**Background**

We make components for household appliances on our own lines and want a floor robot to sell through retailers under their names. Many homes have hard floors with a few carpets, and their owners want one machine that sweeps, sucks and wipes in a single pass. Where we can make a part ourselves, we would rather not buy it. The product is a round robot vacuum with a mop.

**Goals**

- Build 300,000 a year, at an ex-works cost of 90 euros or less.
- Suction of 6,500 Pa at the fan.
- 4.5 hours on one charge at quiet suction on hard floor, at 0.3 m/s.
- Carry 300 ml of water and at least 250 ml of dust.
- Find its way in the dark without taking pictures of the home.
- Sweep at least 50 mm beyond its own body, to reach into corners.
- The user takes out the dust container, the water container and the main brush without a tool.

**Constraints**

- Body at most 360 mm across, soft bristles not counted, and at most 115 mm high, to pass under furniture.
- Mass without water at most 3.3 kg.
- It crosses door sills of 18 mm and stops at stairs.
- It notices a touch from ahead or from the side at 6 N or less.
- With a full tank it stays on all its wheels and doesn't drip while it stands.
- It charges on our existing dock: 20 V, 1 A, with two contacts 74 mm apart.
- It takes our existing mop plate, which has two studs 222 mm apart and needs 3 mm under the robot.
- Household dust, hair, grit and splashes of water; indoor use.
- IEC 60335-1 and 60335-2-2 for the appliance, IEC 62133-2 for the battery.

**Design reasoning**

**1. What the brief asks in numbers**

Run time sets the battery: 16 W × 4.5 h = 72 Wh. I budget the 16 W as fan 4, main brush 3, wheels 3, side brush 1 and electronics 5. Eight 18650 cells at 14.4 V and 5.2 Ah hold 75 Wh. Four such cells would last about 2.3 hours.

The heaviest case is 2.95 kg plus 0.3 kg of water, or 32 N. The other cases are a sill of 18 mm, a brush jammed with hair, and a full tank behind the axle.

**2. Brush between the wheels, bin above it**

The roller lies 19 mm behind the axle. Its 143 mm core fits between tyres whose inner faces are 198.5 mm apart. Ahead of the wheels it could be longer, but then the bin above it would compete with battery and scanner. Here the dust rises straight into the bin, and the fan stands behind the bin. The water tank closes the rear underside.

For navigation I choose a lidar. A camera would save the 20 mm turret, but it needs light and takes pictures. The lid is 81 mm high and the turret ends at 101 mm.

**3. Keeping the nose down with a full tank**

Moments about the axle, in kg·mm, taking bin and empty tank behind as even with bottom cover, bumper and boards ahead:

- Behind: water 0.3 × 102 = 31, fan 0.14 × 126 = 18.
- Ahead: battery 0.39 × 77 = 30, lidar 0.14 × 65 = 9.

The rear wins by 10. Eight stamped steel plates, about 180 g at 91 mm ahead, add 16 and turn the balance. They sit at the front left, opposite the side brush motor. It is dead mass, but a longer nose would cost diameter.

**4. Wheels that swing down**

Each wheel hangs on an arm pivoted 58 mm ahead of the axle. The arm drops 26 degrees, which lowers the wheel 27 mm, so a tyre can still find the floor while the belly rides on a sill. The arm is also the gear case. A motor in line with the axle would reach into the brush unit; at the pivot end, its tail passes ahead of that unit.

- Ratio: 50/12 × 48/12 × 42/12 = 58.3. At 4,900 rpm the 69 mm tyre runs at 0.3 m/s.
- Torque: 3 W at 4,900 rpm is 5.9 mN·m; × 58.3 × 0.73 efficiency = 0.25 N·m. I rate the wheel at 0.15 N·m, which gives 8.7 N from both tyres, or 27% of the full weight.
- Teeth: a 0.55 N·m stall puts 0.55/0.0147 = 37 N on the last gear. The driver therefore limits each motor to 0.7 A.
- Spring: 10.5 N × 46.5 mm / 58 mm = 8.4 N at the tyre. The two take 17 N of the robot's 29 N dry weight, so the arms can rest on their upper stops.

Brushed motors with our own moulded gears serve the cost aim and our lines better than bought wheel drives. Acetal and PA6 alternate along the train, because unlike plastics wear less on each other. The case is PA6-GF30, which holds the gear pins and two 686 bearings stiffly.

**5. A brush that follows the floor**

The brush unit floats on trunnions 52 mm ahead of the roller. It rises 5.9 mm and sinks 0.9 mm under its own weight. A fixed brush would lose the floor or dig into carpet. A silicone bellows with a 0.6 mm fold seals the moving mouth.

I allow 3.2 N of drag at the 19 mm tip radius, or 60 mN·m. The 10 W motor gives 10.4 × 7.7 × 0.78 = 62 mN·m, which is thin: at the wheels' 0.73 it falls to 58. Unless measured drag is lower, the motor must be stronger. An idler bridges the gap between motor gears and roller.

For service, two latches release the guard. The roller then tilts out, because its square peg has 0.4 mm of play in the drive socket.

The side brush turns on a bought gearmotor, a common unit not worth tooling. Its 82 mm tip radius reaches 58 mm past the rim.

**6. Air path**

A 48 mm impeller at 39,000 rpm has a tip speed of 98 m/s; 0.56 × 1.2 × 98² is about 6,500 Pa. Leaks would waste it, so foam gaskets squeezed by a quarter to a third close the joints from filter to fan. An ultrasonic sensor finds carpet, so that full suction, 63 W in all, runs only there.

**7. Water without a wet coupling**

A small pump blows air into the tank, and water leaves through four umbrella valves. A water pump would need a wet joint each time the tank is removed; plain dripping couldn't be switched off. A fifth valve guards the air port. The tank is two PC mouldings welded by ultrasound.

**8. Touch, sills and stairs**

The bumper moves back 4 mm on two springs, and its pegs ride in V slots, so a side hit also pushes it back. One light barrier on each side reports this after 1.5 mm. Spring rate is 0.18 N/mm each: 2 × 0.18 × 7.0 = 2.5 N from ahead. From the side, the 45-degree slot with friction of 0.3 makes it 4.7 N.

The strip under the bumper may shrink differently from it. At 0.25% mismatch, its end screws, 243 mm along the bow, shift 0.61 mm. The front pair locates the strip; the other four stand in slots.

The bumper strip is 19.8 mm above the floor, and a bevel behind it lifts the nose. Four drop sensors watch the edge. The front pair sees a stair 35 mm before the caster reaches it, 0.12 s at full speed.

**9. Making it at 300,000 a year**

- Chassis, bottom cover, brush housing: moulded ABS, with draft and walls near 2 mm.
- Outer shell and bumper: moulded PC-ABS, for knocks.
- Bin and tank: PC, clear in the bin, so the dust shows.
- Tyres: TPE moulded over the hubs.
- Bellows, valves, air nozzle: pressed silicone.
- Wheel axles, pivot pins and caster stem: headed steel. Ballast and charging plates: stamped.
- Gaskets: die-cut foam.
- Bought: motors, fan, pump, lidar, battery, sensors, bearings, screws.

**10. Wiring**

One main board lies over the battery with sockets round its edge. The two wheels share one type of plug; no other power plug fits another unit's socket. Leads have slack at the wheel arms and brush unit. The pack has its own protection board, fuse and thermistor.

**11. Assembly and service**

1. Build wheel modules, caster, brush unit, bumper, top, bin and tank. Press each wheel on before its gear cover closes, while the axle's head can still be backed.
2. Fit caster, wheel carriers, brush unit and wheel modules to the chassis.
3. From below, fit drop and carpet sensors and charging plates; from above, bellows, springs, switches, ballast, duct, fan and board.
4. Put in the bin, screw on the top, then slide on the bumper and screw on its strip.
5. From below, fit battery, bottom cover, roller, guard, side brush and tank.

The battery is reached through the bottom cover. A wheel module needs bottom cover, bumper and top off, which I accept.

**12. Check against the brief**

- Diameter: met, 327 mm, or 331 mm over a rubber arm of the side brush (limit 360). Height: met, 101 mm (limit 115). Mass: met, 2.95 kg in the model (limit 3.3).
- Suction: 6,500 Pa is the fan's rating; pressure in the finished machine to be tested.
- Run time: 75/16 = 4.7 h on the power budget with a new pack, a margin of only 4%; to be tested. This omits the 1 W air pump: run throughout, it leaves 75/17 = 4.4 h, a miss, so its duty has to be worked out. Speed: met, 0.3 m/s.
- Water: missed. The tank holds about 285 ml by estimate. Before release it must become deeper behind the bin, where the fan has room to rise, with the chassis floor there raised to match; by how much has to be worked out.
- Dust: met, 365 − 90 = about 275 ml once filters and cover recess are taken off, against 250.
- Dark, no pictures: met by the lidar.
- Side reach: met, 58 mm against 50.
- Tool-free removal: met for bin, tank and roller.
- Sill: 1.6 mm clear under the screw heads of the bumper strip; climbing to be tested.
- Stairs: forwards to be tested. No sensor looks down at the rear, so the robot may only back up over floor that it has just crossed.
- Touch: 2.5 N ahead and 4.7 N from the side by calculation, without the bumper's rubbing on its ledge; to be tested. Missed at the turret, which stands above the bumper and senses nothing. The robot can push it against a low sofa unnoticed, so before release its cap must be hung so that a push from ahead or from the side moves it and works a switch at 6 N or less; springs and travel have to be worked out, and it costs a switch and a lead. The model still lacks both this hung cap and the deeper tank with the raised chassis floor and fan above it. At full speed only 8 ms of travel remain after the signal, so the body can still knock.
- All wheels down with a full tank: balanced on the main masses by only 6 kg·mm, 0.5 N on the caster; to be tested. The other parts must be summed, and ballast added if they tip it.
- Drips: the valves should hold about 2 kPa, far above the head at rest; to be tested. But the tank is sealed, and 6 °C of warming adds 101 × 6/293 = 2.1 kPa, which can push water out. Its lid needs a fine bleed hole, not in the model yet, sized so that the pump outruns it. Stood on its side, a full tank has a 220 mm head, 2.2 kPa, and may weep, so it must come off first.
- Dock: met, plates 74 mm apart; the charger gives the pack at most 16.8 V × 0.8 A = 13 W, within the dock's 20 W. Mop plate: met, sockets 222 mm apart and 3 mm beneath.
- Standards: to be tested.
- Dust, hair, grit and splashes: to be tested. The main board lies under the turret's opening, so a guard against drips there has to be worked out.
- Cost: not costed; before release a priced parts list must show 90 euros or less. Brushed drives, own gears and ABS serve it.
- Volume: served by moulding, heading and stamping; the number of mould cavities is still to be settled.

design.py (build123d, millimetres) builds the pieces and their assembly, and ends with product, the parts list, where each made piece names the folder of its shop programs. Its other words: bodies: what moves as one, the first standing still; joins: how the copies of a body hold; joints: a tree, each at 0 in the pose drawn; after: joints that move first; holds_by: the pair that keeps a setting, or hand, or load; lifted: off the floor for this move; stops: copies that meet at the end of a range; couples: gears, screws, belts and cables; rolls: how it runs on the floor; springs: their two ends; cables: drawn only; order: each copy with the way it comes from, and how far; show: about six seconds of the product at work; comes_out: pulls right out; along: threaded on before the wire is fixed; bends: pressed aside as the other moves; yearly: how many are made in a year; spec: the ratings, loads, sizes and flows of such a product; drives: what moves each axis; tools: tool points with their payload. Part 1 of 4:

FILE: design.py
"""Lidar-guided robot vacuum with its mopping tank fitted, and the mop plate and cloth taken off. It stands on its wheels and drives toward -y; +x is its left."""
import math
from functools import cache

from build123d import *


# Body
BODY_R, BUMPER_R, INNER_R = 161, 163.5, 152.5
BELLY, HEIGHT = 10, 101
FLOOR_UNDER, FLOOR = 23, 25  # chassis floor
DECK_UNDER, DECK, TOP = 72.4, 74.4, 81
WALL, LEAN = 2, 0.6  # usual wall, and draft in degrees
PILOT, CLEAR, BOSS = 2.3, 3.2, 6.2  # for 2.9 thread-forming screws
SMALL_PILOT, SMALL_CLEAR, SMALL_BOSS = 1.75, 2.4, 4.6  # for 2.2 thread-forming screws
SIDES = (1, -1)
REAR_STEP = [(-152.7, 9.5), (152.7, 9.5), (170, 17.5), (170, 170), (-170, 170), (-170, 17.5)]  # where the body widens behind the bumper
TOP_POSTS = [(s * x, y) for x, y in ((73, -119), (122, 66), (62, 128)) for s in SIDES]
POST_TOP = 64
FLOOR_RIBS = [((89, 66), (118, 66), 46), ((126, 66), (141, 66), 38), ((62, 132), (62, 141), 46), ((20, -58), (20, -30), 40), ((42, -58), (42, -30), 40), ((64, -58), (64, -30), 40),
              ((51, -117), (51, -97), 44), ((71.6, -115), (65.5, -97), 44), ((30, -122), (30, -97), 36), ((75, -122.5), (80, -128.3), 46)]  # from, to and top, on either side
BALLAST, BALLAST_T, BALLAST_PLATES, BALLAST_SCREWS = [(86.5, -76, 3), (127, -76, 3), (109, -100, 20), (86.5, -120, 3)], 3, 8, [(111, -85), (94, -102)]

# Bottom cover
COVER_R, COVER_END, RAMP = 144.6, 55.6, 0.16
NOSE_AT, NOSE_R = (0, 30), 175.5  # the bevel that lifts the nose over a sill of 20
CREASE = [(0, -102), (25, -99), (60, -85), (100, -73.5), (125, -69.5), (170, -69)]  # where the front ramp starts
COVER_SCREWS = [(49.7, -129, 19.5), (-49.7, -129, 19.5), (113.7, -79, 15), (-103, -71, 15), (-72, -78.5, 15), (-27, -54.9, 15), (139.6, -17, 15), (-139.6, -17, 15)]
WELL_D, WELL_ROOF, OBLONG_WELL = 6.5, 1.8, [(COVER_SCREWS[4][0], COVER_SCREWS[4][1] + k * 1.7) for k in SIDES]
DIMPLE_AT, DIMPLE_L, DIMPLE_W, DIMPLE_DEEP = (92, -69), 44, 19, 1.2  # round the left panel's front screw
PLATE_X, PLATE_Y, PLATE_W, PLATE_L, PLATE_Z = 37, -111, 20, 13, 13.5  # charging plates
PLATE_T, PLATE_POD, PLATE_SEAT, PLATE_FLANGES, PLATE_HOLE, PLATE_BEND = 0.4, 17.6, 20.2, (3, 6.2), 9.8, 0.5
PLATE_SCREWS, LUG_T, LUG_L, LUG_SLOT_X = [(s * PLATE_X, PLATE_Y + PLATE_HOLE) for s in SIDES], 0.5, 8, 23.5
CARPET_AT, CARPET_D, CARPET_TOP = (33.5, -129.5), 13, 32
DROP_R, DROP_ANGLES, DROP_L, DROP_W, DROP_Z, DROP_TOP = 148.3, (8.7, -8.7, 76.4, -76.4), 25, 7, 21.3, 34.6
DROP_SOCKET, DROP_SOCKET_IN, DROP_ROOF = (9.9, 4.2, 9), 1.1, 1.7  # each drop sensor's own socket, which stands through the roof of its well

# Wheels and their swing arms
TRACK, TYRE_R, TYRE_W, RIM_R, BLOCKS, TREAD = 215, 34.5, 16.5, 30.5, 26, 2.2
AXLE, TYRE_X = (0, TYRE_R), (TRACK - TYRE_W) / 2
ARM_IN, ARM_SPLIT, ARM_OUT, CASE_WALL = 117, 127, 132, 1.8
PIVOT, WHEEL_MOTOR, DROP_ANGLE = (-58, 20), (-49, 46), 26  # y, z
PIVOT_IN, HORN, ANCHOR, SPRING_X = 100, (-50, 66.5), (24, 66.5), 125.3
HEEL, STRIKE_Y, STRIKE_TOP = (-43.5, 22.5), -37.5, 66.6  # the arm's lower corner, and where its striker stands at full drop
WHEEL_MOTOR_D, WHEEL_MOTOR_L, WHEEL_MOTOR_PITCH, WHEEL_SHAFT = 24.4, 30, 17, 2  # 370-size can
PANEL = [(69.5, -19.2, 2), (69.5, -68.3, 2), (130, -68.3, 2), (139, -57), (135, -47), (135, -40), (117, -40), (117, -35), (98, -35), (98, -19.2)]
PANEL_SCREWS, PANEL_SEAT, LOBE_D = [(92, -70), (92, -23.6), (136.2, -53.3)], 15.6, 8.6
WHEEL_OPENING = [(98, -36), (117, -41), (134.5, -41), (134.5, 19.5), (119, 19.5), (119, 38), (98, 38)]
BAY = (97.5, 133.2, -63.5, 38)  # inside of a wheel carrier
CARRIER_EAR, CARRIER_ROOF, CROWN_Y = (107.5, 44.5), 62.6, -26.5
SWITCH_AT, SWITCH_Z, SWITCH_T, SWITCH_PITCH = (113, STRIKE_Y + 4.7), 63.2, 5.8, 6.5

# Gears as (module, teeth)
PINION = (0.5, 12)
FIRST, SECOND, FINAL = ((0.5, 50), (0.6, 12)), ((0.6, 48), (0.7, 12)), (0.7, 42)  # wheels, 58.3 to 1
BRUSH_CLUSTER, BRUSH_GEAR = ((0.5, 40), (0.6, 13)), (0.6, 30)  # roller, 7.7 to 1
SHIFT, BACKLASH, SPREAD, GEAR_PIN = 0.3, 0.1, 0.1, 2
ARM_PINS, ARM_PIN_L = (117.3, 119.1), 12  # where the two gear pins of an arm start, and their length

# Caster
CASTER_Y, CASTER_WELL, CASTER_TRAIL, CASTER_R, CASTER_W = -120, 44, 8, 12.5, 21
CASTER_ROOF, CASTER_SEAT, CASTER_TOP, STEM_D = 26.5, 33, 45, 4
GUSSETS, GUSSET_T = 8, 1.5  # round the caster's tower

# Roller brush
ROLLER, ROLLER_R, CORE_R, CORE_X, CORE_HALF, SWEEP = (19, 19), 19, 10, 0.5, 71.5, 20  # SWEEP: half the turn of a V, degrees
FLOAT_PIVOT, FLOAT_DOWN, FLOAT_ANGLE, FLOAT_X = (-33, 18), -1, 6.5, 58
CHAMBER, CHAMBER_R, HOUSING_RIM, SHELF = (-74, 76), 21, 15, (17, 19)
TRUNNION, TRUNNION_SEAT, TRUNNION_SCREWS = (4, 4), FLOAT_PIVOT[1] - 2.1, [(s * (FLOAT_X + 6.5), FLOAT_PIVOT[0]) for s in SIDES]
MOUTH, MOUTH_TOP, BOOT_H = (-30, 30, 21, 39), 45.5, 3
COLLAR, COLLAR_TOP, FOLD_T, FOLD_R = (8, 9.2), 52.6, 0.6, 4.2  # the chassis' collar, from and to how far outside the mouth, and the bellows' fold
BRUSH_MOTOR, BRUSH_MOTOR_D, BRUSH_MOTOR_L, BRUSH_MOTOR_PITCH, BRUSH_SHAFT = (-10, 41.5), 27.7, 38, 16, 2.3  # 385-size can
BRUSH_CASE, BRUSH_SPLIT, BRUSH_OUT, BRUSH_MOUNTS = 76, 82.6, 87.6, [(-17, 18), (44.5, 18)]  # on the -x side
GUARD, GUARD_FRAME, SUCTION = (-80, 89, -9, 52.8), (-76.5, 79, -3, 49), (-73, 75.5, 3.3, 33.7)
GUARD_Z, FRAME_Z, RIBS_X, LATCHES_X, LATCH_W, HOOKS_X = 4.4, 2.6, (-23, 25), (-41, 43), 15, (-51.5, 54)
LIP_STUDS, LIP_Y, STUD_HEAD = (-65.5, -22.7, 25, 68), (36, 42, 48), FRAME_Z + 0.9
RIB_TOP, LATCH_EDGE, HOOK_EDGE, BARB = 7, -13.4, 47.6, 0.8  # the edges of the housing that the guard's barbs reach over
BLOCK_X, BLOCK_SIZE, KEY_ANGLE = (76.5, 83.5), 13, 65  # idle bearing block, and the drive cap's key
PEG, PEG_PLAY, PEG_LAND, PEG_NOSE = 5.6, 0.4, 8.1, 1  # the square socket of the roller's drive, and the peg in it
ROLLER_TURN = 148

# Side brush
SIDE_AT, SIDE_HUB_R, SIDE_ARMS, SIDE_ROOT, SIDE_SLEEVE, SIDE_TIP = (-97.5, -99.5), 12, (50, 170, 290), 8, 31, 82
SIDE_ARM_Z, SIDE_SLOPE, SIDE_ARM_W, SIDE_ARM_H, SIDE_HEX = 12.5, 11.6, 5, 4.4, 6
SIDE_PEG, SIDE_BARB_Z = (9.2, 10.9), 12.4  # from and to which radius
DISH = [(15, 19), (22, 17.2), (27, 13.5), (32, 11), (41, 9.5)]  # r, z
SIDE_MOTOR_AT, SIDE_EARS, EAR_Z = (-86, -87), [(-86, -114), (-109, -83), (-76, -103)], 31

# Bumper
BUMPER_Z, STRIP_Z, STRIP_IN, BUMPER_TRAVEL, BUMPER_SWAY = 22.8, 19.8, 151, 4, 2
BUMPER_END = [(-170, -170), (170, -170), (170, 8.3), (145, -5.3), (-145, -5.3), (-170, 8.3)]
STRIP_SCREWS = [(s * x, y) for x, y in ((52, -150), (124, -99.5), (159, -7)) for s in SIDES]
# Width and length of each screw's hole in the strip. The front pair locates it; the others are slots along the bow, with seats as oblong, because strip and bumper shrink differently
STRIP_HOLES = [hole for hole in ((2.6, 2.6), (SMALL_CLEAR, 3), (SMALL_CLEAR, 3.5)) for s in SIDES]
STRIP_BOSS_WALL, STRIP_SEAT_RING, STRIP_NOTCH_R = 0.9, 1.05, 2.7  # round each hole, and the room of a boss in the chassis floor
LEDGE_R, RECESS_R, BUMPER_BOSS, BUMPER_SHELF, PEG_AT, PEG_D = 156.5, 148, 25.2, 32, (153, -18), 3
BUMP_SPRING_X, BUMP_SPRING_Y, BUMP_SPRING_Z, BUMP_SWITCH = 45, (-152, -134), 36.5, (62, -124.5)
VANE_W, VANE_Z, VANE_TIP = 8, BUMPER_SHELF + 6.5, -138
FRONT_WINDOW, SIDE_WINDOW = (-30, 30, 53, 65), (-101, -73, 53, 65)  # across and up

# The two eyes stand on the chassis, in notches of its front wall
EYE_Z, EYE_FOOT, EYE_TOP, FRONT_EYE, EYE_SCREWS = 52.4, 1.6, 64, (-17, 17, -151, -143), [(s * 12.4, CASTER_Y - 12.4) for s in SIDES]
WALL_EYE_ANGLE, WALL_EYE_R, WALL_EYE_W, WALL_EYE_SCREW = 212, (145, 152), 20, (-117, -76.7)

# Top
LIDAR_AT, LIDAR_MOTOR_AT, LIDAR_Z, HANG_Z = (0, -65), (30, -28), 64, 67
LIDAR_EARS, CAP_EARS, CAP_LEGS = (130, 230, 330), (80, 190, 300), (45, 135, 225, 315)
HINGE, HINGE_X, LID_R, LID_ANGLE, LID_MAGNET = (-14, 78), 60, RECESS_R - 1.15, 118.5, (0, 136)
LID_MAGNETS_Z = (72.6, 76)  # in the deck and in the lid, 0.4 apart
BUTTON_AT, BUTTON_D, BUTTON_PLAY, BUTTON_SCREWS = (0, -125), 16, 0.3, [(-14, -125), (14, -125)]
TRIM_SCREWS = [(s * x, y) for x, y in ((40, -128), (82, -28)) for s in SIDES]
MAIN_SWITCH, KNOB, KNOB_TRAVEL = (-38, -3), 3, 3  # under the lid
MAIN_SWITCH_SCREWS = [(MAIN_SWITCH[0] + s * 8.5, MAIN_SWITCH[1]) for s in SIDES]
SCOOP_W, SCOOP_Y, SCOOP_Z = 36, 142.5, 71  # lets a finger under the lid's rear edge

# Bin, duct, fan and pump
POCKET, STEP_Y, STEP_UNDER, STEP = (-88, 88, 6, 84), 58.3, 48.3, 50.1
BIN, BIN_TOP, BIN_STEP, BIN_WALL, INLET_SEAT, BIN_INLET_TOP = (-87.3, 87.3, 6.6, 82.4), 76.6, 51, 1.6, 55, 61
OUTLET, FILTER_W, FILTER_Z, FILTER_Y = (-45, 45, 33, 69), 100, (26.9, 74.5), (78.6, 70.6, 68.6, 67.6)
CATCH_Y, CATCH_Z, CATCH_W, CATCH_T, CATCH_TAB, CATCH_ROOM = 44, 63.6, 14, 1.4, (90.8, 57), 91.3  # the bin cover's two catches, and where their finger tabs end
HANDLE, HANDLE_X, HANDLE_BAR, HANDLE_T, HANDLE_ANGLE = (53, 74.5), (38, 42), (25.5, 32.5), 3.6, 95  # its pivot, legs and bar
HANDLE_PIN, HANDLE_SCREWS = (3.4, 4), [(s * (HANDLE_X[1] + 6.6), HANDLE[0]) for s in SIDES]
FAN_AT, FAN_R, FAN_EARS, DUCT_FOOT, DUCT_TOP = (0, 126), 31, [(-37, 126), (37, 126)], 26, 41
PUMP_AT, PUMP_EARS, PUMP_SPOUT, AIR_PORT, NOZZLE_SEAT, NOZZLE_H, NOZZLE_LIP = (84, 106), [(84, 93), (84, 119)], (78, 106), (54, 106), (2.2, 3.8), 9.5, -0.9
SPEAKER_AT, SPEAKER_EARS = (-86, 110), [(-100, 98), (-72, 122)]  # it sounds through the exhaust louvres
HALL_AT, HALL_TURNS, BIN_MAGNET, TANK_MAGNET = [(60, 95.3), (104, 84)], (-90, 0), (60, 76.2), (110, 84)
BATTERY, BATTERY_Z, BATTERY_PLUG, NICHE_TOP = (-66.5, 69.5, -96.4, -58.4), (14.4, 52.4), (78.5, -82), 36  # a wrapped 4S2P pack of 18650 cells, 136 x 38 x 38
BOARD, BOARD_Z, BOARD_T = (-56, 56, -126, -44), 57, 1.6
BOARD_SCREWS = [(51, -120), (-51, -120), (51, -48.5), (-51, -48.5), (0, -104)]
# JST side-entry headers: pitch, depth, height, length past the end poles, and amperes a pole
SERIES, PLUG_OUT = {"PH": (2, 7.6, 4.8, 1.95, 2), "XH": (2.5, 11.5, 6.1, 2.45, 3), "VH": (3.96, 15.4, 8.5, 1.95, 10)}, 2.5
SOCKET_NAMES = {("PH", 2): "Two-pole socket", ("PH", 3): "Three-pole socket", ("PH", 4): "Four-pole socket", ("PH", 5): "Five-pole socket", ("PH", 6): "Six-pole socket", ("PH", 7): "Seven-pole socket",
                ("PH", 8): "Eight-pole socket", ("PH", 10): "Ten-pole socket", ("XH", 2): "Roller socket", ("XH", 3): "Dock socket", ("VH", 3): "Battery socket"}
SOCKETS = {"left wheel": ("PH", 8, 0, -64), "battery": ("VH", 3, 0, -82), "left drop": ("PH", 4, 0, -109), "right wheel": ("PH", 8, 180, -64), "side brush": ("PH", 2, 180, -78), "speaker": ("PH", 3, 180, -87),
           "wall eye": ("PH", 4, 180, -97.5), "right drop": ("PH", 4, 180, -109), "front left": ("PH", 5, 270, 39), "carpet": ("PH", 4, 270, 25), "front eye": ("PH", 4, 270, -9), "dock": ("XH", 3, 270, -25.5),
           "front right": ("PH", 5, 270, -39), "roller": ("XH", 2, 90, -42.5), "fan": ("PH", 6, 90, -30.5), "top": ("PH", 10, 90, -11.3), "rear": ("PH", 7, 90, 8.9)}

# Tank
TANK_Z, TANK_SEAM, TANK_TOP = 3, 20.7, 22.7
TANK = [(-103, 56), (103, 56), (106, 58.5), (170, 58.5), (170, 170), (-170, 170), (-170, 58.5), (-106, 58.5)]
WING = [(103.5, 56), (133, 91)]  # the wall between the water and a dry corner
CELL, CELL_ROW, HONEYCOMB = 19.8, 89.5, [(-98, 78.5), (98, 78.5), (109, 149), (-109, 149)]
OUTLETS = [(s * x, y) for x, y in ((90, 108.7), (36, 136.7)) for s in SIDES]
TANK_POSTS, PLATE_SOCKETS, CRESCENT = [(34, 87.5), (-34, 87.5)], [(111, 91), (-111, 91)], (7.1, 9.1, 70)  # the slot ahead of each socket: two radii and its angle
CHEEK_X, CHEEK_RISE, GRIP, GRIP_TOP = 104.5, 0.1, [(-31, 162), (-20, 149), (20, 149), (31, 162)], 15
CORNER_PANELS = [[(111, 60.5), (121, 60.5), (125.5, 65.5), (115, 65.5)], [(122.5, 60.5), (138, 60.5), (141.5, 65.5), (127, 65.5)],
                 [(116, 66.5), (126.5, 66.5), (132, 73), (121.5, 73)], [(128, 66.5), (142, 66.5), (139, 73), (133.5, 73)]]
FILLER_AT, TONGUE_X, PRONG_ROOT, HOOK_W, HOOK_Y = (-62, 100), 124, 64.5, 20, (149.8, 158)
TONGUE_W, STIRRUP_Y, STIRRUP_UNDER, HOOK_TOP = 6, (42, 49.8), 18.8, FLOOR + 3.2  # the chassis' stirrups carry the tank's tongues
WELD_IN, WELD_W, WELD_H, DIRECTOR = 0.6, 0.9, 0.9, (0.45, 30)  # the tongue on the tray's rim, the depth of its groove, and its ridge's height and half angle
TANK_RIM = TANK_SEAM - 0.3  # the weld melts the ridge down and closes this gap
VALVE_STEM, VALVE_PORT, VALVE_PORT_R, VALVE_WEB = 2.4, 1, 2.5, 1.8

YZ = Plane.YZ  # sketches in y, z; heights along +x
XZ = Plane.XZ  # sketches in x, z; heights along -y
pockets = []  # what has been cut from the piece in hand: the cores of its mould have these shapes


def polar(r, angle, at=(0, 0)):
    return at[0] + r * math.cos(math.radians(angle)), at[1] + r * math.sin(math.radians(angle))


def bearing_of(a, b):
    return math.degrees(math.atan2(b[1] - a[1], b[0] - a[0]))


def meeting(a, ra, b, rb, side):
    """The point ra from a and rb from b, on the left (1) or right (-1) of the line from a to b."""
    d = math.dist(a, b)
    return polar(ra, bearing_of(a, b) + side * math.degrees(math.acos((ra * ra + d * d - rb * rb) / (2 * ra * d))), a)


def rect(x0, x1, y0, y1, r=0):
    return [(x0, y0, r), (x1, y0, r), (x1, y1, r), (x0, y1, r)]


def around(at, w, h, r=0):
    return rect(at[0] - w / 2, at[0] + w / 2, at[1] - h / 2, at[1] + h / 2, r)


def polar_rect(angle, r0, r1, w, at=(0, 0)):
    """A rectangle that points out from a centre."""
    return [polar(k * w / 2, angle + 90, polar(r, angle, at)) for r, k in ((r0, -1), (r1, -1), (r1, 1), (r0, 1))]


def hexagon(flats, at=(0, 0), turn=0):
    return [polar(flats / math.sqrt(3), turn + 60 * k, at) for k in range(6)]


def flipped(points, side):
    return [(side * p[0], *p[1:]) for p in points]


def outline(points, grow=0):
    """A closed sketch through corners (x, y) or (x, y, radius), moved outward by grow."""
    corners = [Vector(*p[:2]) for p in points]
    way = math.copysign(1, sum(a.cross(b).Z for a, b in zip(corners, corners[1:] + corners[:1])))
    ends, arcs = [], []
    for k, b in enumerate(corners):
        u, v = (b - corners[k - 1]).normalized(), (corners[(k + 1) % len(corners)] - b).normalized()
        tip = b + Vector(u.Y + v.Y, -u.X - v.X) * (way * grow / (1 + u.dot(v)))
        r = max(points[k][2] + math.copysign(1, way * u.cross(v).Z) * grow, 0.1) if len(points[k]) > 2 and points[k][2] else 0
        half = math.acos(max(-1, min(1, u.dot(v)))) / 2
        ends.append((tip - u * r * math.tan(half), tip + v * r * math.tan(half)))
        arcs.append([Edge.make_three_point_arc(ends[k][0], tip + (v - u).normalized() * r * (1 / math.cos(half) - 1), ends[k][1])] if r else [])
    return Wire([e for k in range(len(corners)) for e in (*arcs[k], Edge.make_line(ends[k][1], ends[(k + 1) % len(corners)][0]))])


def strap(circles, grow=0):
    """A closed sketch drawn tight round circles (centre, radius), given anticlockwise."""
    leaves = [bearing_of(a, b) - math.degrees(math.acos((ra - rb) / math.dist(a, b))) for (a, ra), (b, rb) in zip(circles, circles[1:] + circles[:1])]
    edges = []
    for k, (at, r) in enumerate(circles):
        first, wrap, (to, next_r) = leaves[k - 1], (leaves[k] - leaves[k - 1]) % 360, circles[(k + 1) % len(circles)]
        edges += [Edge.make_three_point_arc(*(polar(r + grow, first + wrap * f, at) for f in (0, 0.5, 1))), Edge.make_line(polar(r + grow, leaves[k], at), polar(next_r + grow, leaves[k], to))]
    return Wire(edges)


def prism(points, z0, z1, lean=LEAN, grow=0, on=Plane.XY, sketch=outline):
    """The sketch extruded from z0 to z1, narrowing by its draft; a negative lean widens it."""
    first = sketch(points, grow).moved(Pos(0, 0, z0))
    if not lean:
        return Solid.extrude(Face(first), (0, 0, z1 - z0)).moved(on.location)
    return Solid.make_loft([first, sketch(points, grow - abs(z1 - z0) * math.tan(math.radians(lean))).moved(Pos(0, 0, z1))], ruled=True).moved(on.location)


def slab(points, z0, z1, grow=0, on=Plane.XY, sketch=outline):
    return prism(points, z0, z1, 0, grow, on, sketch)


def turned(profile, at=(0, 0), on=Plane.XY, start=0, arc=360):
    """The profile (r, z) revolved about an upright axis."""
    return Solid.revolve(Face(outline(profile).moved(XZ.location)), arc, Axis.Z).moved(on.location * Pos(*at) * Rot(0, 0, start))


def cone(at, d, z0, z1, lean=LEAN, on=Plane.XY):
    """A round boss or bore, d across at z0."""
    return turned([(0, z0), (d / 2, z0), (d / 2 - abs(z1 - z0) * math.tan(math.radians(lean)), z1), (0, z1)], at, on)


def rod(at, d, z0, z1, on=Plane.XY):
    return cone(at, d, z0, z1, 0, on)


def bore(at, d, mouth, end, lead=0.3, on=Plane.XY):
    """A pin hole with a lead-in chamfer at its mouth."""
    way = math.copysign(1, end - mouth)
    return turned([(0, mouth), (d / 2 + lead, mouth), (d / 2, mouth + way * lead), (d / 2, end), (0, end)], at, on)


def journal(at, d, z0, z1, mouth, on=Plane.XY):
    """A running bore whose two mouths taper outward, so that each mould half carries half of its core."""
    return turned([(0, z0), (d / 2 + 0.2, z0), (d / 2, z0 + mouth), (d / 2, z1 - mouth), (d / 2 + 0.2, z1), (0, z1)], at, on)


def pad(*solids):
    add(list(solids), clean=False)


def cut(*solids):
    pockets.extend(solids)
    add(list(solids), clean=False, mode=Mode.SUBTRACT)


def keep(solid):
    add(solid, mode=Mode.INTERSECT)


def common(a, b):
    return (a & b).solids()[0]


def spun(solid, angle):
    return solid.moved(Rot(0, 0, angle))


def lifted(solid, dz):
    return solid.moved(Pos(0, 0, dz))


def mirrored(piece):
    with BuildPart() as right:
        add(piece)
        mirror(about=Plane.YZ, mode=Mode.REPLACE)
    return right.part


# Gear geometry: pinions are shifted out and wheels in, so that twelve teeth aren't undercut.
def shift_of(gear):
    return SHIFT if gear[1] < 17 else -SHIFT


def tip_r(gear):
    return gear[0] * (gear[1] / 2 + 1 + shift_of(gear))


def centres(a, b):
    return a[0] * ((a[1] + b[1]) / 2 + shift_of(a) + shift_of(b)) + SPREAD


def teeth(gear, z0, z1):
    """Involute spur teeth of 20 degrees, the first on +x."""
    m, count = gear
    involute, pressure = lambda a: math.tan(a) - a, math.radians(20)
    base, root, tip = m * count / 2 * math.cos(pressure), tip_r(gear) - 2.25 * m, tip_r(gear)
    half = lambda r: math.degrees((math.pi / 2 + 2 * shift_of(gear) * math.tan(pressure) - BACKLASH / 2) / count + involute(pressure) - involute(math.acos(min(1, base / r))))
    start, edges = max(base, root), []
    for k in range(count):
        a, b = 360 * k / count, 360 * (k + 1) / count
        flank = (start, (start + tip) / 2, tip)
        edges += [Edge.make_three_point_arc(*(polar(r, a - half(r)) for r in flank)), Edge.make_line(polar(tip, a - half(tip)), polar(tip, a + half(tip))),
                  Edge.make_three_point_arc(*(polar(r, a + half(r)) for r in flank[::-1]))]
        gap = [polar(start, a + half(start)), polar(root, (a + b) / 2), polar(start, b - half(start))]
        edges.append(Edge.make_three_point_arc(*gap) if start > root else Edge.make_line(gap[0], gap[2]))
    return Solid.extrude(Face(Wire(edges)), (0, 0, z1 - z0)).moved(Pos(0, 0, z0))


def meshed(angle, gear, at, mate, mate_at):
    """The angle at which the mate stands in mesh with a gear that stands at this angle."""
    line = bearing_of(at, mate_at)
    return line + 180 + 180 / mate[1] - (angle - line) * gear[1] / mate[1]


FIRST_AT = polar(centres(PINION, FIRST[0]), -30, WHEEL_MOTOR)
SECOND_AT = meeting(FIRST_AT, centres(FIRST[1], SECOND[0]), AXLE, centres(SECOND[1], FINAL), 1)
ARM_ROOMS = [(WHEEL_MOTOR, 11.7), (FIRST_AT, tip_r(FIRST[0]) + 0.5), (SECOND_AT, tip_r(SECOND[0]) + 0.5), (AXLE, tip_r(FINAL) + 0.5)]
ARM_WAISTS = [(0, 1, 1), (1, 2, -1), (2, 3, -1), (2, 3, 1)]  # a screw stands in each: two rooms and the side
CLUSTER_AT = polar(centres(PINION, BRUSH_CLUSTER[0]), -75, BRUSH_MOTOR)
IDLER_AT = meeting(CLUSTER_AT, centres(BRUSH_CLUSTER[1], BRUSH_GEAR), ROLLER, centres(BRUSH_GEAR, BRUSH_GEAR), 1)
BRUSH_ROOMS = [(BRUSH_MOTOR, 10.8), (CLUSTER_AT, tip_r(BRUSH_CLUSTER[0]) + 0.5), (IDLER_AT, tip_r(BRUSH_GEAR) + 0.5), (ROLLER, 10.7)]
BRUSH_WAISTS = [(1, 2, -1), (2, 3, 1), (0, 1, -1)]
BRUSH_PIN = 76.8, 10  # where the gear pins start, and their length
BRUSH_TAB, BRUSH_TABS = 2.5, [[(BRUSH_MOUNTS[0], 3), (CLUSTER_AT, 7)], [(BRUSH_MOUNTS[1], 3.2), (ROLLER, 8)]]  # by which the gear case is screwed on
WHEEL_MOTOR_SCREWS = [polar(s * WHEEL_MOTOR_PITCH / 2, bearing_of(WHEEL_MOTOR, FIRST_AT) + 90, WHEEL_MOTOR) for s in SIDES]
BRUSH_MOTOR_SCREWS = [polar(s * BRUSH_MOTOR_PITCH / 2, bearing_of(BRUSH_MOTOR, CLUSTER_AT) + 90, BRUSH_MOTOR) for s in SIDES]


def waists(rooms, where, out):
    return [meeting(rooms[a][0], rooms[a][1] + out, rooms[b][0], rooms[b][1] + out, side) for a, b, side in where]


ARM_SCREWS, BRUSH_SCREWS = waists(ARM_ROOMS, ARM_WAISTS, CASE_WALL + 2.3), waists(BRUSH_ROOMS, BRUSH_WAISTS, CASE_WALL + 2.3)


def at_drop_sensors(points, z0, z1, lean=0, grow=0):
    return [spun(prism(points, z0, z1, lean, grow).moved(Pos(0, -DROP_R)), a) for a in DROP_ANGLES]


def under_ramp(lift=0):
    """All that lies under the front ramp."""
    crease = [Vector(x, y + 10, BELLY - 10 * RAMP + lift) for x, y in flipped(CREASE[:0:-1], -1) + CREASE]
    far = [Vector(p.X, -200, p.Z) for p in (crease[-1], crease[0])]
    rim = Wire([Edge.make_spline(crease), Edge.make_line(crease[-1], far[0]), Edge.make_line(*far), Edge.make_line(far[1], crease[0])])
    return Solid.extrude(Face(rim), (0, -110, 110 * RAMP))


def under_nose(lift=0):
    """All that lies under the bevel on the ramp's front edge."""
    return lifted(turned([(NOSE_R - 10, 0), (NOSE_R - 10, STRIP_Z - 7), (NOSE_R, STRIP_Z), (NOSE_R + 10, STRIP_Z), (NOSE_R + 10, 0)], NOSE_AT, start=238, arc=64), lift)


def dimple(lift=0):
    """A shallow oval hollow, which runs on into the panel's own."""
    r, half = (DIMPLE_W / 2) ** 2 / (2 * DIMPLE_DEEP), DIMPLE_L / 2
    spindle = [(0, -half), (r - DIMPLE_DEEP, -half), (r + DIMPLE_DEEP, 0, 0.48 * half ** 2 / DIMPLE_DEEP), (r - DIMPLE_DEEP, half), (0, half)]
    return turned([(p[0], p[1] + DIMPLE_AT[0], *p[2:]) for p in spindle], (DIMPLE_AT[1], BELLY + DIMPLE_DEEP - r + lift), YZ, 50, 80)


def peg_slot(side):
    """A V that centres the bumper. A hit on the flank drives the pegs up its sides, and so the vanes into their beams."""
    (x, y), r = PEG_AT, PEG_D / 2
    apex, half, back = y - r * math.sqrt(2), BUMPER_SWAY + r + 0.1, y + BUMPER_TRAVEL + r
    return slab([(side * x + dx, at, 1) for dx, at in ((0, apex), (half, apex + half), (half, back), (-half, back), (-half, apex + half))], FLOOR_UNDER, FLOOR)


def over_stirrup(side):
    """The way of a tank tongue, up a ramp on to the stirrup's sill; the mould forms it through the floor."""
    (front, back), sill = STIRRUP_Y, TANK_SEAM - 0.1
    way = [(front - 0.1, sill), (back - 2.4, sill), (back + 0.1, sill - 1.2), (back + 0.1, FLOOR), (front - 0.1, FLOOR)]
    return common(slab(way, side * TONGUE_X - 5, side * TONGUE_X + 5, on=YZ), prism(around((side * TONGUE_X, back), TONGUE_W + 0.4, 20), BELLY, FLOOR + 1, -LEAN, -0.1))


def dish(at=SIDE_AT, lift=0):
    """The hollow in which the side brush turns."""
    return lifted(turned([(0, DISH[0][1]), *((r, z, 12) for r, z in DISH[:-1]), DISH[-1], (DISH[-1][0], 0), (0, 0)], at), lift)


@cache
def make_chassis():
    """The frame that carries every unit: a flat floor with wells open downward and the bin pocket open upward"""
    x0, x1, y0, y1 = POCKET
    well = rect(BATTERY[0] - 0.7, BATTERY[1] + 0.7, BATTERY[2] - 0.3, BATTERY[3] + 0.3, 1)
    sensor, caster = around((0, 0), DROP_L, DROP_W, 1), (0, CASTER_Y)
    posts = [(p, 7.6, BOARD_Z, PILOT) for p in BOARD_SCREWS] + [(p, 7.6, DUCT_TOP - WALL, PILOT) for p in FAN_EARS] + [(p, 6.8, EYE_Z, SMALL_PILOT) for p in (*EYE_SCREWS, WALL_EYE_SCREW)]
    gusset = [(4, CASTER_SEAT + 1), (CASTER_WELL / 2 + 1.2, CASTER_SEAT + 1), (CASTER_WELL / 2 + 1.2, CASTER_SEAT + 5), (6, CASTER_TOP - 0.7), (4, CASTER_TOP - 0.7)]
    gusset = common(slab(gusset, -1, 1, on=XZ), prism(rect(3, CASTER_WELL / 2 + 1, -GUSSET_T / 2, GUSSET_T / 2), CASTER_SEAT, CASTER_TOP))
    mouth, plate_top = rect(*MOUTH, 3), PLATE_SEAT + PLATE_T
    low_bosses = SIDE_EARS + PUMP_EARS + SPEAKER_EARS + BALLAST_SCREWS
    niche = rect(BATTERY[1], BATTERY_PLUG[0] + 5, BATTERY_PLUG[1] - 7, BATTERY_PLUG[1] + 7, 1)
    small_bosses = [(s * BUMP_SWITCH[0], BUMP_SWITCH[1], BUMPER_SHELF) for s in SIDES] + [(x, y, EAR_Z) for x, y in HALL_AT]
    with BuildPart() as chassis:
        # front wall, notched for the bumper's springs and switches and for the eyes
        pad(turned([(INNER_R - 2.2, FLOOR), (INNER_R, FLOOR), (INNER_R - 0.5, DECK_UNDER), (INNER_R - 1.7, DECK_UNDER)], start=170, arc=200))
        cut(prism(rect(-170, 170, REAR_STEP[0][1] - 0.2, 60), FLOOR, TOP, -LEAN),
            *(prism(around((s * BUMP_SPRING_X, -146), 7.6 + 2 * BUMPER_SWAY, 20), BUMP_SPRING_Z - 3.7, TOP, -LEAN) for s in SIDES),
            *(prism(around((s * BUMP_SWITCH[0], -140), 14, 22), BUMPER_SHELF, TOP, -LEAN) for s in SIDES),
            prism(rect(*FRONT_EYE[:2], -160, -140), EYE_Z, TOP, -LEAN, 0.2), prism(polar_rect(WALL_EYE_ANGLE, 140, 160, WALL_EYE_W), EYE_Z, TOP, -LEAN, 0.2))
        # floor, with the lugs that guide the bumper and the lip that centres the top shell
        pad(rod((0, 0), 2 * INNER_R, FLOOR_UNDER, FLOOR), common(rod((0, 0), 2 * BODY_R, FLOOR_UNDER, FLOOR), slab(REAR_STEP, 0, TOP)),
            turned([(INNER_R - 3, FLOOR_UNDER), (LEDGE_R + 0.4, FLOOR_UNDER), (LEDGE_R + 0.4, FLOOR), (INNER_R - 3, FLOOR)], start=186, arc=168),
            *(slab(flipped([(148, PEG_AT[1] - 4), (155.5, PEG_AT[1] - 4, 1), (157.9, PEG_AT[1] + 0.5, 1), (157.9, PEG_AT[1] + 7.7, 1), (148, PEG_AT[1] + 7.7)], s), FLOOR_UNDER, FLOOR) for s in SIDES),
            *(turned([(BODY_R - 4.1, FLOOR), (BODY_R - 2.4, FLOOR), (BODY_R - 2.6, FLOOR + 3), (BODY_R - 4, FLOOR + 3)], start=a, arc=76) for a in (8, 96)))
        # wells for the battery and its plug, caster, drop sensors and air nozzle, and the bin pocket
        pad(prism(well, FLOOR, BATTERY_Z[1] + 1.7, grow=1.9), cone(caster, CASTER_WELL + 3.4, FLOOR, CASTER_SEAT + 1.8), cone(caster, 9, CASTER_SEAT, CASTER_TOP),
            *at_drop_sensors(sensor, FLOOR, DROP_TOP + DROP_ROOF, LEAN, 1.8), prism(rect(x0 - 2.1, x1 + 2.1, y0 - 2, y1 + 2, 3), FLOOR, DECK_UNDER),
            prism(niche, FLOOR, NICHE_TOP + 1.8, grow=1.7), cone(AIR_PORT, 16.4, FLOOR, FLOOR_UNDER + NOZZLE_SEAT[1]), *(prism(catch_room(s), FLOOR, DECK_UNDER, grow=1.6) for s in SIDES))
        pad(*(spun(gusset, 360 * k / GUSSETS).moved(Pos(*caster)) for k in range(GUSSETS)))
        # posts and bosses on the floor
        pad(*(cone(p, 10.6, FLOOR, POST_TOP) for p in TOP_POSTS), *(cone(p, d, FLOOR, z) for p, d, z, hole in posts), *(cone(p, BOSS, FLOOR, EAR_Z) for p in low_bosses),
            *(cone((x, y), SMALL_BOSS, FLOOR, z) for x, y, z in small_bosses), *(cone((x, y), BOSS - 0.6, FLOOR, z + 10.5) for x, y, z in COVER_SCREWS if z > 15))
        pad(*(prism(flipped(polar_rect(bearing_of(a, b), 0, math.dist(a, b), 1.5, a), s), FLOOR, z) for a, b, z in FLOOR_RIBS for s in SIDES))
        pad(prism(rect(88, 100, -81, -79.5), FLOOR, EAR_Z))  # the ballast's third foot
        pad(prism(polar_rect(WALL_EYE_ANGLE, 2.5, 11.5, 1.5, WALL_EYE_SCREW), FLOOR, EYE_Z), *(prism(rect(x - 2.3, x + 2.3, y - 2.3, BATTERY[2] - 1, 1), FLOOR, FLOOR + 2) for x, y in PLATE_SCREWS))
        for s in SIDES:  # a cradle for each bumper spring
            x, back = s * BUMP_SPRING_X, BUMP_SPRING_Y[1]
            pad(prism(around((x, back + 0.7), 10.8, 1.7), FLOOR, BUMP_SPRING_Z + 5), prism(rect(x - 0.8, x + 0.8, -144.5, back), FLOOR, BUMP_SPRING_Z - 3.7),
                *(prism([(x + k * w, y) for w, y in ((3.8, back), (4.8, back - 5.5), (6.3, back - 5.5), (5.4, back))], FLOOR, BUMP_SPRING_Z + 5) for k in SIDES))
        # under the floor: bosses for the bottom cover, seats for the charging plates, forks for the brush housing, stirrups for the tank
        pad(*(cone((x, y), BOSS, FLOOR_UNDER, z + WELL_ROOF) for x, y, z in COVER_SCREWS), *(cone((s * CARRIER_EAR[0], CARRIER_EAR[1]), BOSS, FLOOR_UNDER, 17) for s in SIDES),
            *(prism(around((s * PLATE_X, PLATE_Y + k * (PLATE_L / 2 + 1.9)), 16, 1.5), FLOOR_UNDER, plate_top) for s in SIDES for k in SIDES), *(cone(p, SMALL_BOSS, FLOOR_UNDER, plate_top) for p in PLATE_SCREWS),
            *(prism(around((s * PLATE_X, PLATE_Y), 14, 1.5), FLOOR_UNDER, PLATE_Z + PLATE_T) for s in SIDES),
            *(prism(around((s * PLATE_X + k * 6, PLATE_Y), 1.5, PLATE_L - 2 * PLATE_T - 0.1), FLOOR_UNDER, PLATE_Z + 1.2) for s in SIDES for k in SIDES),
            *(prism(around((s * (FLOAT_X + 2.7), FLOAT_PIVOT[0]), 5, 8.4), FLOOR_UNDER, TRUNNION_SEAT) for s in SIDES), *(cone(p, SMALL_BOSS + 0.4, FLOOR_UNDER, TRUNNION_SEAT) for p in TRUNNION_SCREWS),
            *(prism(rect(s * TONGUE_X - TONGUE_W / 2 - 2, s * TONGUE_X + TONGUE_W / 2 + 2, *STIRRUP_Y), FLOOR_UNDER, STIRRUP_UNDER) for s in SIDES))
        fork = [(FLOAT_PIVOT[0] + k * w, z, r) for k, w, z, r in ((-1, 2.4, 14, 0), (1, 2.4, 14, 0), (1, 2.05, FLOAT_PIVOT[1] + 2.1, 2), (-1, 2.05, FLOAT_PIVOT[1] + 2.1, 2))]
        cut(*(common(slab(fork, s * (FLOAT_X - 1), s * (FLOAT_X + 5), on=YZ), prism(around((s * FLOAT_X, FLOAT_PIVOT[0]), 2 * TRUNNION[1] + 0.6, 10), 13, FLOOR)) for s in SIDES), *(over_stirrup(s) for s in SIDES))
        # rooms open downward
        cut(prism(well, BELLY, BATTERY_Z[1] + 0.1, grow=0.3), cone(caster, CASTER_WELL, FLOOR_UNDER - 1, CASTER_SEAT), *at_drop_sensors(sensor, FLOOR_UNDER - 1, DROP_TOP + 0.1, LEAN, 0.3),
            prism([(x0 - 0.3, -28), (-35, -28), (-35, -19), (x1 + 0.3, -19), (x1 + 0.3, STEP_Y - 1.8), (x0 - 0.3, STEP_Y - 1.8)], FLOOR_UNDER, STEP_UNDER),
            prism(rect(x0 - 3.6, x0 + 1, ROLLER[0] - 6, ROLLER[0] + 5), FLOOR_UNDER - 1, 30), prism(niche, FLOOR_UNDER - 1, NICHE_TOP), *(prism(catch_room(s), FLOOR_UNDER, STEP_UNDER, grow=-0.1) for s in SIDES),
            *(cone(p, 7.2, FLOOR_UNDER - 1, POST_TOP - WALL) for p in TOP_POSTS), *(cone(p, d - 3.2, FLOOR_UNDER - 1, z - 7) for p, d, z, hole in posts))
        pad(*(slab(around((x, ROLLER[0] - 1), 1.6, 14), float_stop(), STEP_UNDER) for x in (-55, 55)))
        # the bin pocket, with room for the catches, the gap that the fan duct closes, and four ribs that press the bin on its gasket
        cut(prism(rect(x0, x1, y0, y1, 1.5), DECK_UNDER, STEP), prism(rect(x0, x1, STEP_Y, y1, 1.5), STEP, FLOOR, grow=-(DECK_UNDER - STEP) * math.tan(math.radians(LEAN))),
            prism(rect(-52.3, 52.3, y1 - 3, y1 + 4), FLOOR, TOP, -LEAN), *(prism(catch_room(s), DECK_UNDER, STEP) for s in SIDES))
        pad(*(prism(around((s * 60, y), 1.6, 1.4), low, high) for s in SIDES for y, low, high in ((y0, STEP, DECK_UNDER - 2), (STEP_Y + 0.3, FLOOR, STEP - 1))), slab(mouth, STEP, COLLAR_TOP, COLLAR[1]))
        # openings
        cut(prism(mouth, STEP_UNDER, COLLAR_TOP, grow=COLLAR[0]), slab(rect(-HOOK_W / 2 - 0.5, HOOK_W / 2 + 0.5, HOOK_Y[1] - 0.3, 170), FLOOR_UNDER, FLOOR),
            *(slab(flipped([(BAY[0], BAY[3]), (BAY[0], -35.5), (78.5, -35.5), (78.5, BAY[2]), (BAY[1], BAY[2]), (BAY[1], BAY[3])], s), FLOOR_UNDER, FLOOR) for s in SIDES),
            *(peg_slot(s) for s in SIDES), *(slab([((x, y - 2), STRIP_NOTCH_R + 0.8), ((x, y + BUMPER_TRAVEL - 1), STRIP_NOTCH_R + BUMPER_SWAY)], FLOOR_UNDER, FLOOR, sketch=strap) for x, y in STRIP_SCREWS[:4]),
            rod(SIDE_AT, 12.4, FLOOR_UNDER, FLOOR), rod(CARPET_AT, CARPET_D, FLOOR_UNDER, FLOOR), rod(AIR_PORT, 7, FLOOR_UNDER, FLOOR_UNDER + NOZZLE_SEAT[1]),
            rod(AIR_PORT, 13, FLOOR_UNDER, FLOOR_UNDER + NOZZLE_SEAT[0]), slab(around(BATTERY_PLUG, 7.8, 9.4), NICHE_TOP, NICHE_TOP + 1.8),
            *(slab(around((s * LUG_SLOT_X, PLATE_SCREWS[0][1]), 7, 3.4, 1), FLOOR_UNDER, FLOOR) for s in SIDES),
            *at_drop_sensors(around((0, DROP_SOCKET_IN), DROP_SOCKET[0] + 2.6, DROP_SOCKET[1] + 0.4), DROP_TOP, DROP_TOP + DROP_ROOF),
            bore(caster, STEM_D + 0.15, CASTER_SEAT, CASTER_TOP))
        # screw holes
        cut(*(rod(p, CLEAR, POST_TOP - WALL, POST_TOP) for p in TOP_POSTS), *(bore(p, hole, z, z - 7) for p, d, z, hole in posts), *(bore(p, PILOT, EAR_Z, FLOOR_UNDER) for p in low_bosses),
            *(bore(p, SMALL_PILOT, plate_top, FLOOR + 2) for p in PLATE_SCREWS), *(bore(p, SMALL_PILOT, TRUNNION_SEAT, FLOOR, 0.2) for p in TRUNNION_SCREWS),
            *(bore((x, y), SMALL_PILOT, z, FLOOR_UNDER) for x, y, z in small_bosses), *(bore((x, y), PILOT, z + WELL_ROOF, max(FLOOR, z + 10.5)) for x, y, z in COVER_SCREWS),
            *(rod((s * x, y), CLEAR, FLOOR_UNDER, FLOOR) for x, y in PANEL_SCREWS for s in SIDES), *(bore((s * CARRIER_EAR[0], CARRIER_EAR[1]), PILOT, FLOOR, 17) for s in SIDES))
    return chassis.part


def catch_room(side):
    return flipped(rect(POCKET[1] - 3, CATCH_ROOM, CATCH_Y - CATCH_W / 2 - 0.7, CATCH_Y + CATCH_W / 2 + 0.7), side)


def float_stop():
    """The height that the brush chamber's crown reaches at the end of its float."""
    return polar(math.dist(FLOAT_PIVOT, ROLLER), bearing_of(FLOAT_PIVOT, ROLLER) + FLOAT_ANGLE, FLOAT_PIVOT)[1] + CHAMBER_R + 1.5


def cover_tray(inset):
    """The bottom cover as a full body, or its room so far inside."""
    plan = [(-170, -170), (170, -170), (170, COVER_END + 2.5), (106, COVER_END + 2.5), (103, COVER_END), (-103, COVER_END), (-106, COVER_END + 2.5), (-170, COVER_END + 2.5)]
    corners = [(-143, 2.5), (143, 2.5), (170, 19.5), (170, 70), (-170, 70), (-170, 19.5)]
    front = turned([(0, BELLY + inset), (COVER_R - inset, BELLY + inset), (COVER_R + 1.2 - inset, FLOOR_UNDER), (0, FLOOR_UNDER)])
    rear = turned([(0, BELLY + inset), (BODY_R - 1.2 - inset, BELLY + inset), (BODY_R - inset, FLOOR_UNDER), (0, FLOOR_UNDER)])
    tray = common(front.fuse(common(rear, prism(corners, FLOOR_UNDER, 0, grow=-inset))), prism(plan, FLOOR_UNDER, 0, grow=-inset))
    return tray.cut(under_ramp(inset)).cut(under_nose(1.2 * inset)).cut(dish(lift=inset)).cut(dimple(inset)) if inset else tray

@cache
def make_bottom_cover():
    """The underside from the bumper back to the tank."""
    bulge, caster, rest = (20, 20), (0, CASTER_Y), -13.6
    rest_z = SHELF[0] + (rest - FLOAT_PIVOT[0]) * math.tan(math.radians(FLOAT_DOWN))  # two ribs carry the brush unit when the robot is lifted
    sensor, plate = around((0, 0), DROP_L, DROP_W, 1), [around((s * PLATE_X, PLATE_Y), 27.5, 21, 2.5) for s in SIDES]
    oblong, seat, wall = [(p, WELL_D / 2) for p in OBLONG_WELL], COVER_SCREWS[4][2], COVER_END + 0.5
    slot = [(-6.2, wall - 2), (6.2, wall - 2), (6.2, wall + 0.5), (8, wall + 3), (-8, wall + 3), (-6.2, wall + 0.5)]  # its flared sides lead the tank's prongs in
    with BuildPart() as cover:
        pad(cover_tray(0))
        cut(under_ramp())
        cut(cover_tray(WALL))
        # pods and wells that stand on the inside
        pad(cone(SIDE_AT, 28, FLOOR_UNDER, DISH[0][1]), *at_drop_sensors(sensor, FLOOR_UNDER, DROP_Z - 1.5, LEAN, 1.6), cone(caster, CASTER_WELL + 3.1, BELLY + 1, FLOOR_UNDER),
            cone(CARPET_AT, CARPET_D + 3.2, BELLY + 1, FLOOR_UNDER - WALL), *(cone((x, y), WELL_D + 3, BELLY + 1, z + WELL_ROOF) for x, y, z in COVER_SCREWS),
            prism(oblong, BELLY + 1, seat + WELL_ROOF, grow=1.5, sketch=strap), *(prism(p, BELLY + 1, PLATE_POD, 15, 2) for p in plate), *(prism([(x - 7.5, -9), (x - 7.5, -21.3, 7.4), (x + 7.5, -21.3, 7.4), (x + 7.5, -9)], BELLY + 1, 14.8, grow=1.6) for x in LATCHES_X),
            common(rod(bulge, 32.6, -98, GUARD[0], YZ), slab(rect(-170, 0, 0, 50), 0, BELLY + 1)),
            *(prism(around((s * 20, rest - 0.9), 8, 1.8), BELLY + 1, rest_z) for s in SIDES))
        cut(under_ramp())
        cut(under_nose())
        cut(dish(), dimple())
        cut(common(under_ramp(0.4), slab(rect(-23.5, 23.5, -141.5, CASTER_Y), 0, FLOOR)))
        cut(*(cone((x, y), BOSS + 0.4, FLOOR_UNDER, z + WELL_ROOF) for x, y, z in COVER_SCREWS[-2:]))
        cut(rod(bulge, 29.6, -96.4, GUARD[0] + 1, YZ), cone(SIDE_AT, 24.6, FLOOR_UNDER, DISH[0][1] + WALL), *at_drop_sensors(sensor, FLOOR_UNDER, DROP_Z, LEAN, 0.25))
        # recesses seen from below
        cut(cone(caster, CASTER_WELL + 0.2, BELLY - 1, FLOOR_UNDER), cone(CARPET_AT, CARPET_D + 0.2, BELLY, FLOOR_UNDER), *(cone((x, y), WELL_D, BELLY - 1, z) for x, y, z in COVER_SCREWS),
            prism(oblong, BELLY - 1, seat, grow=0.05, sketch=strap), *(prism(p, BELLY - 1, PLATE_POD - 1.6, 15, 0.9) for p in plate), prism(rect(-30.5, 33, -51, -8, 1.5), BELLY - 0.1, BELLY + 0.4, 50),
            *(prism([(x - 7.5, -8), (x - 7.5, -21.3, 7.4), (x + 7.5, -21.3, 7.4), (x + 7.5, -8)], BELLY - 0.1, 13.2, 12) for x in LATCHES_X))
        # openings
        for s in SIDES:
            cut(prism(flipped(PANEL, s), BELLY - 1, FLOOR, -LEAN, 0.3), prism(flipped(WHEEL_OPENING, s), BELLY - 8, FLOOR, 0), *(cone((s * x, y), LOBE_D + 0.6, BELLY - 1, FLOOR, -LEAN) for x, y in PANEL_SCREWS))
        cut(prism(rect(GUARD[0] - 0.6, GUARD[1] + 0.6, GUARD[2] - 0.8, COVER_END - WALL, 1), 0, BELLY + WALL + 3, 0), *(prism(around((x, -11), LATCH_W + 0.9, 7), BELLY - 0.1, 15) for x in LATCHES_X),
            *(slab(around((s * PLATE_X, PLATE_Y), PLATE_W + 0.4, PLATE_L + 0.4), PLATE_POD - 1.7, PLATE_POD) for s in SIDES), *at_drop_sensors(sensor, DROP_Z - 1.5, DROP_Z, 0, -0.6),
            rod(SIDE_AT, 12.4, DISH[0][1], DISH[0][1] + WALL), *(rod((x, y), CLEAR, z, z + WELL_ROOF) for x, y, z in COVER_SCREWS),
            *(rod(p, d, 0, BELLY + WALL) for p, d in (((10.5, -54), 2.5), ((80.5, -14.7), 2.5), ((-93, 23), 1.5))),
            *(prism([(s * TONGUE_X + x, y) for x, y in slot], STIRRUP_UNDER - 0.4, FLOOR, -LEAN) for s in SIDES))
    return cover.part


@cache
def make_ballast_plate():
    """A stack of these keeps the caster on the floor when the tank is full"""
    return sheet(BALLAST, BALLAST_T, [rod(p, CLEAR, 0, BALLAST_T) for p in BALLAST_SCREWS])


@cache
def make_charging_plate():
    """A hat section on ribs of the chassis; one screw holds its rear flange and the ring lug of its wire."""
    half, high, t, r = PLATE_L / 2, PLATE_SEAT - PLATE_Z, PLATE_T, PLATE_BEND
    front, rear = ([(half, 0, r + t), (half, high, r), (half + flange, high), (half + flange, high + t), (half - t, high + t, r + t), (half - t, t, r)] for flange in PLATE_FLANGES)
    with BuildPart() as plate:
        pad(slab(rear + flipped(front[::-1], -1), -PLATE_W / 2, PLATE_W / 2, on=YZ))
        cut(rod((0, PLATE_HOLE), SMALL_CLEAR, high, high + t))
    return plate.part


# Wheel modules
@cache
def make_wheel_panel_left():
    """Closes the wheel bay and carries the swing arm's pivot."""
    y, z = PIVOT
    lug = [(y - 4.8, BELLY + 1), (y + 6.5, BELLY + 1), (y + 4.2, z + 4.3, 4), (y - 4.3, z + 4.3, 4)]
    with BuildPart() as panel:
        pad(slab(PANEL, BELLY, BELLY + WALL), *(cone(p, LOBE_D, BELLY, PANEL_SEAT + 1.8, 1) for p in PANEL_SCREWS), *(cone(p, 5.8, PANEL_SEAT, FLOOR_UNDER, 1) for p in PANEL_SCREWS))
        for x in (PIVOT_IN - 1.9, ARM_SPLIT + 1.9):  # pivot lugs
            pad(common(slab(lug, x - 2, x + 2, on=YZ), prism(around((x, y), 3.4, 20), BELLY, FLOOR)))
        cut(dish((-SIDE_AT[0], SIDE_AT[1])))
        cut(*(cone(p, 6, BELLY - 1, PANEL_SEAT) for p in PANEL_SCREWS), *(cone(p, CLEAR, PANEL_SEAT, FLOOR_UNDER, -0.8) for p in PANEL_SCREWS))
        cut(rod(PIVOT, 3.95, PIVOT_IN - 4, ARM_SPLIT + 4, YZ))
    return panel.part


def make_wheel_panel_right():
    return mirrored(make_wheel_panel_left())


@cache
def make_wheel_carrier_left():
    """The hood over wheel and arm, with the arm's two stops, the spring's anchor and the seat of the drop switch"""
    x0, x1, y0, y1 = BAY
    stop, switch = SECOND_AT[1] + ARM_ROOMS[2][1] + CASE_WALL - 0.06, [(SWITCH_AT[0] + k * SWITCH_PITCH / 2, SWITCH_AT[1]) for k in SIDES]
    crown = lambda w: slab([(CROWN_Y - 3, 0), (y1 + 5, 0), (y1 + 5, DECK_UNDER - 2.2, 25), (CROWN_Y - 3, DECK_UNDER - 2.2, 12)], 90, 140, w, YZ)
    slot = [(ARM_IN - 0.7, y0 + 0.6), (SPRING_X + 3.8, y0 + 0.6), (SPRING_X + 3.8, ANCHOR[0] - 4.5, 1), (SPRING_X - 3.3, ANCHOR[0] - 4.5, 1), (SPRING_X - 3.3, STRIKE_Y - 0.05), (ARM_IN - 0.7, STRIKE_Y - 0.05)]
    with BuildPart() as carrier:
        pad(prism(rect(x0, x1, y0, y1, 0.6), FLOOR, CARRIER_ROOF, grow=1.6), common(prism(rect(x0, ARM_IN, CROWN_Y, y1, 0.6), FLOOR, DECK_UNDER, grow=1.6), crown(1.6)),
            *(cone(p, BOSS, FLOOR, FLOOR + 7.5) for p in PANEL_SCREWS), slab([(CARRIER_EAR[0] + k * 4.5, y, r) for k, y, r in ((-1, y1, 0), (1, y1, 0), (1, CARRIER_EAR[1] + 4.5, 4), (-1, CARRIER_EAR[1] + 4.5, 4))], FLOOR, FLOOR + WALL),
            prism(rect(PANEL_SCREWS[0][0], x0 + 3, PANEL_SCREWS[0][1] - 0.2, y0 - 0.5), FLOOR, FLOOR + 3), prism(rect(PANEL_SCREWS[1][0], x0, PANEL_SCREWS[1][1] - 1, PANEL_SCREWS[1][1] + 2), FLOOR, FLOOR + 7.5),
            prism(around((SPRING_X, ANCHOR[0] + 1.2), 2.6, 2.2), CARRIER_ROOF, ANCHOR[1] + 4), prism(rect(SPRING_X - 1, SPRING_X + 1, ANCHOR[0] + 1, y1), CARRIER_ROOF, ANCHOR[1] - 0.4))
        cut(prism(rect(x0, x1, y0, y1, 0.6), FLOOR, CARRIER_ROOF - 1.6), common(prism(rect(x0, ARM_IN, CROWN_Y, y1, 0.6), FLOOR, DECK_UNDER), crown(0)),
            prism(rect(x0 - 2.4, x0 + 2, y0 + 1, -25.3), FLOOR, WHEEL_MOTOR[1] + WHEEL_MOTOR_D / 2 + 1.2))
        pad(slab(rect(ARM_IN + 1.6, SPRING_X - 4, SECOND_AT[0] - 3, SECOND_AT[0] + 3), stop, CARRIER_ROOF), *(cone(p, SMALL_BOSS, CARRIER_ROOF - 1, z, 1) for p in switch for z in (SWITCH_Z, SWITCH_Z - 6.8)))
        cut(slab(slot, CARRIER_ROOF - 1.6, CARRIER_ROOF), rod(CARRIER_EAR, CLEAR, FLOOR, FLOOR + WALL),
            *(bore(p, PILOT, FLOOR, FLOOR + 7.5) for p in PANEL_SCREWS), *(bore(p, SMALL_PILOT, SWITCH_Z, SWITCH_Z - 6.8) for p in switch))
    return carrier.part


def make_wheel_carrier_right():
    return mirrored(make_wheel_carrier_left())


def case_half(rooms, where, split, floor, ear):
    """One half of a gear case, from the joint at split to its floor, with screw ears that reach to ear."""
    way = math.copysign(1, floor - split)
    pad(*(cone(at, 2 * (r + CASE_WALL), split, floor, on=YZ) for at, r in rooms))
    pad(*(prism([(a, 2.7), (b, 2.4)], split, ear, on=YZ, sketch=strap) for a, b in zip(waists(rooms, where, CASE_WALL + 2.3), waists(rooms, where, CASE_WALL))))
    return [cone(at, 2 * r, split, floor - way * CASE_WALL, on=YZ) for at, r in rooms]


def lap(rooms, split, way, out):
    """The tongue of a gear case's lapped joint, or its rebate."""
    return [cone(at, 2 * (r + out), split, split + way, 1 if out else -1, YZ) for at, r in rooms]


def retracted(*points):
    """Where points of the dropped arm stand when the wheel is up."""
    return [polar(math.dist(PIVOT, p), bearing_of(PIVOT, p) + DROP_ANGLE, PIVOT) for p in points]
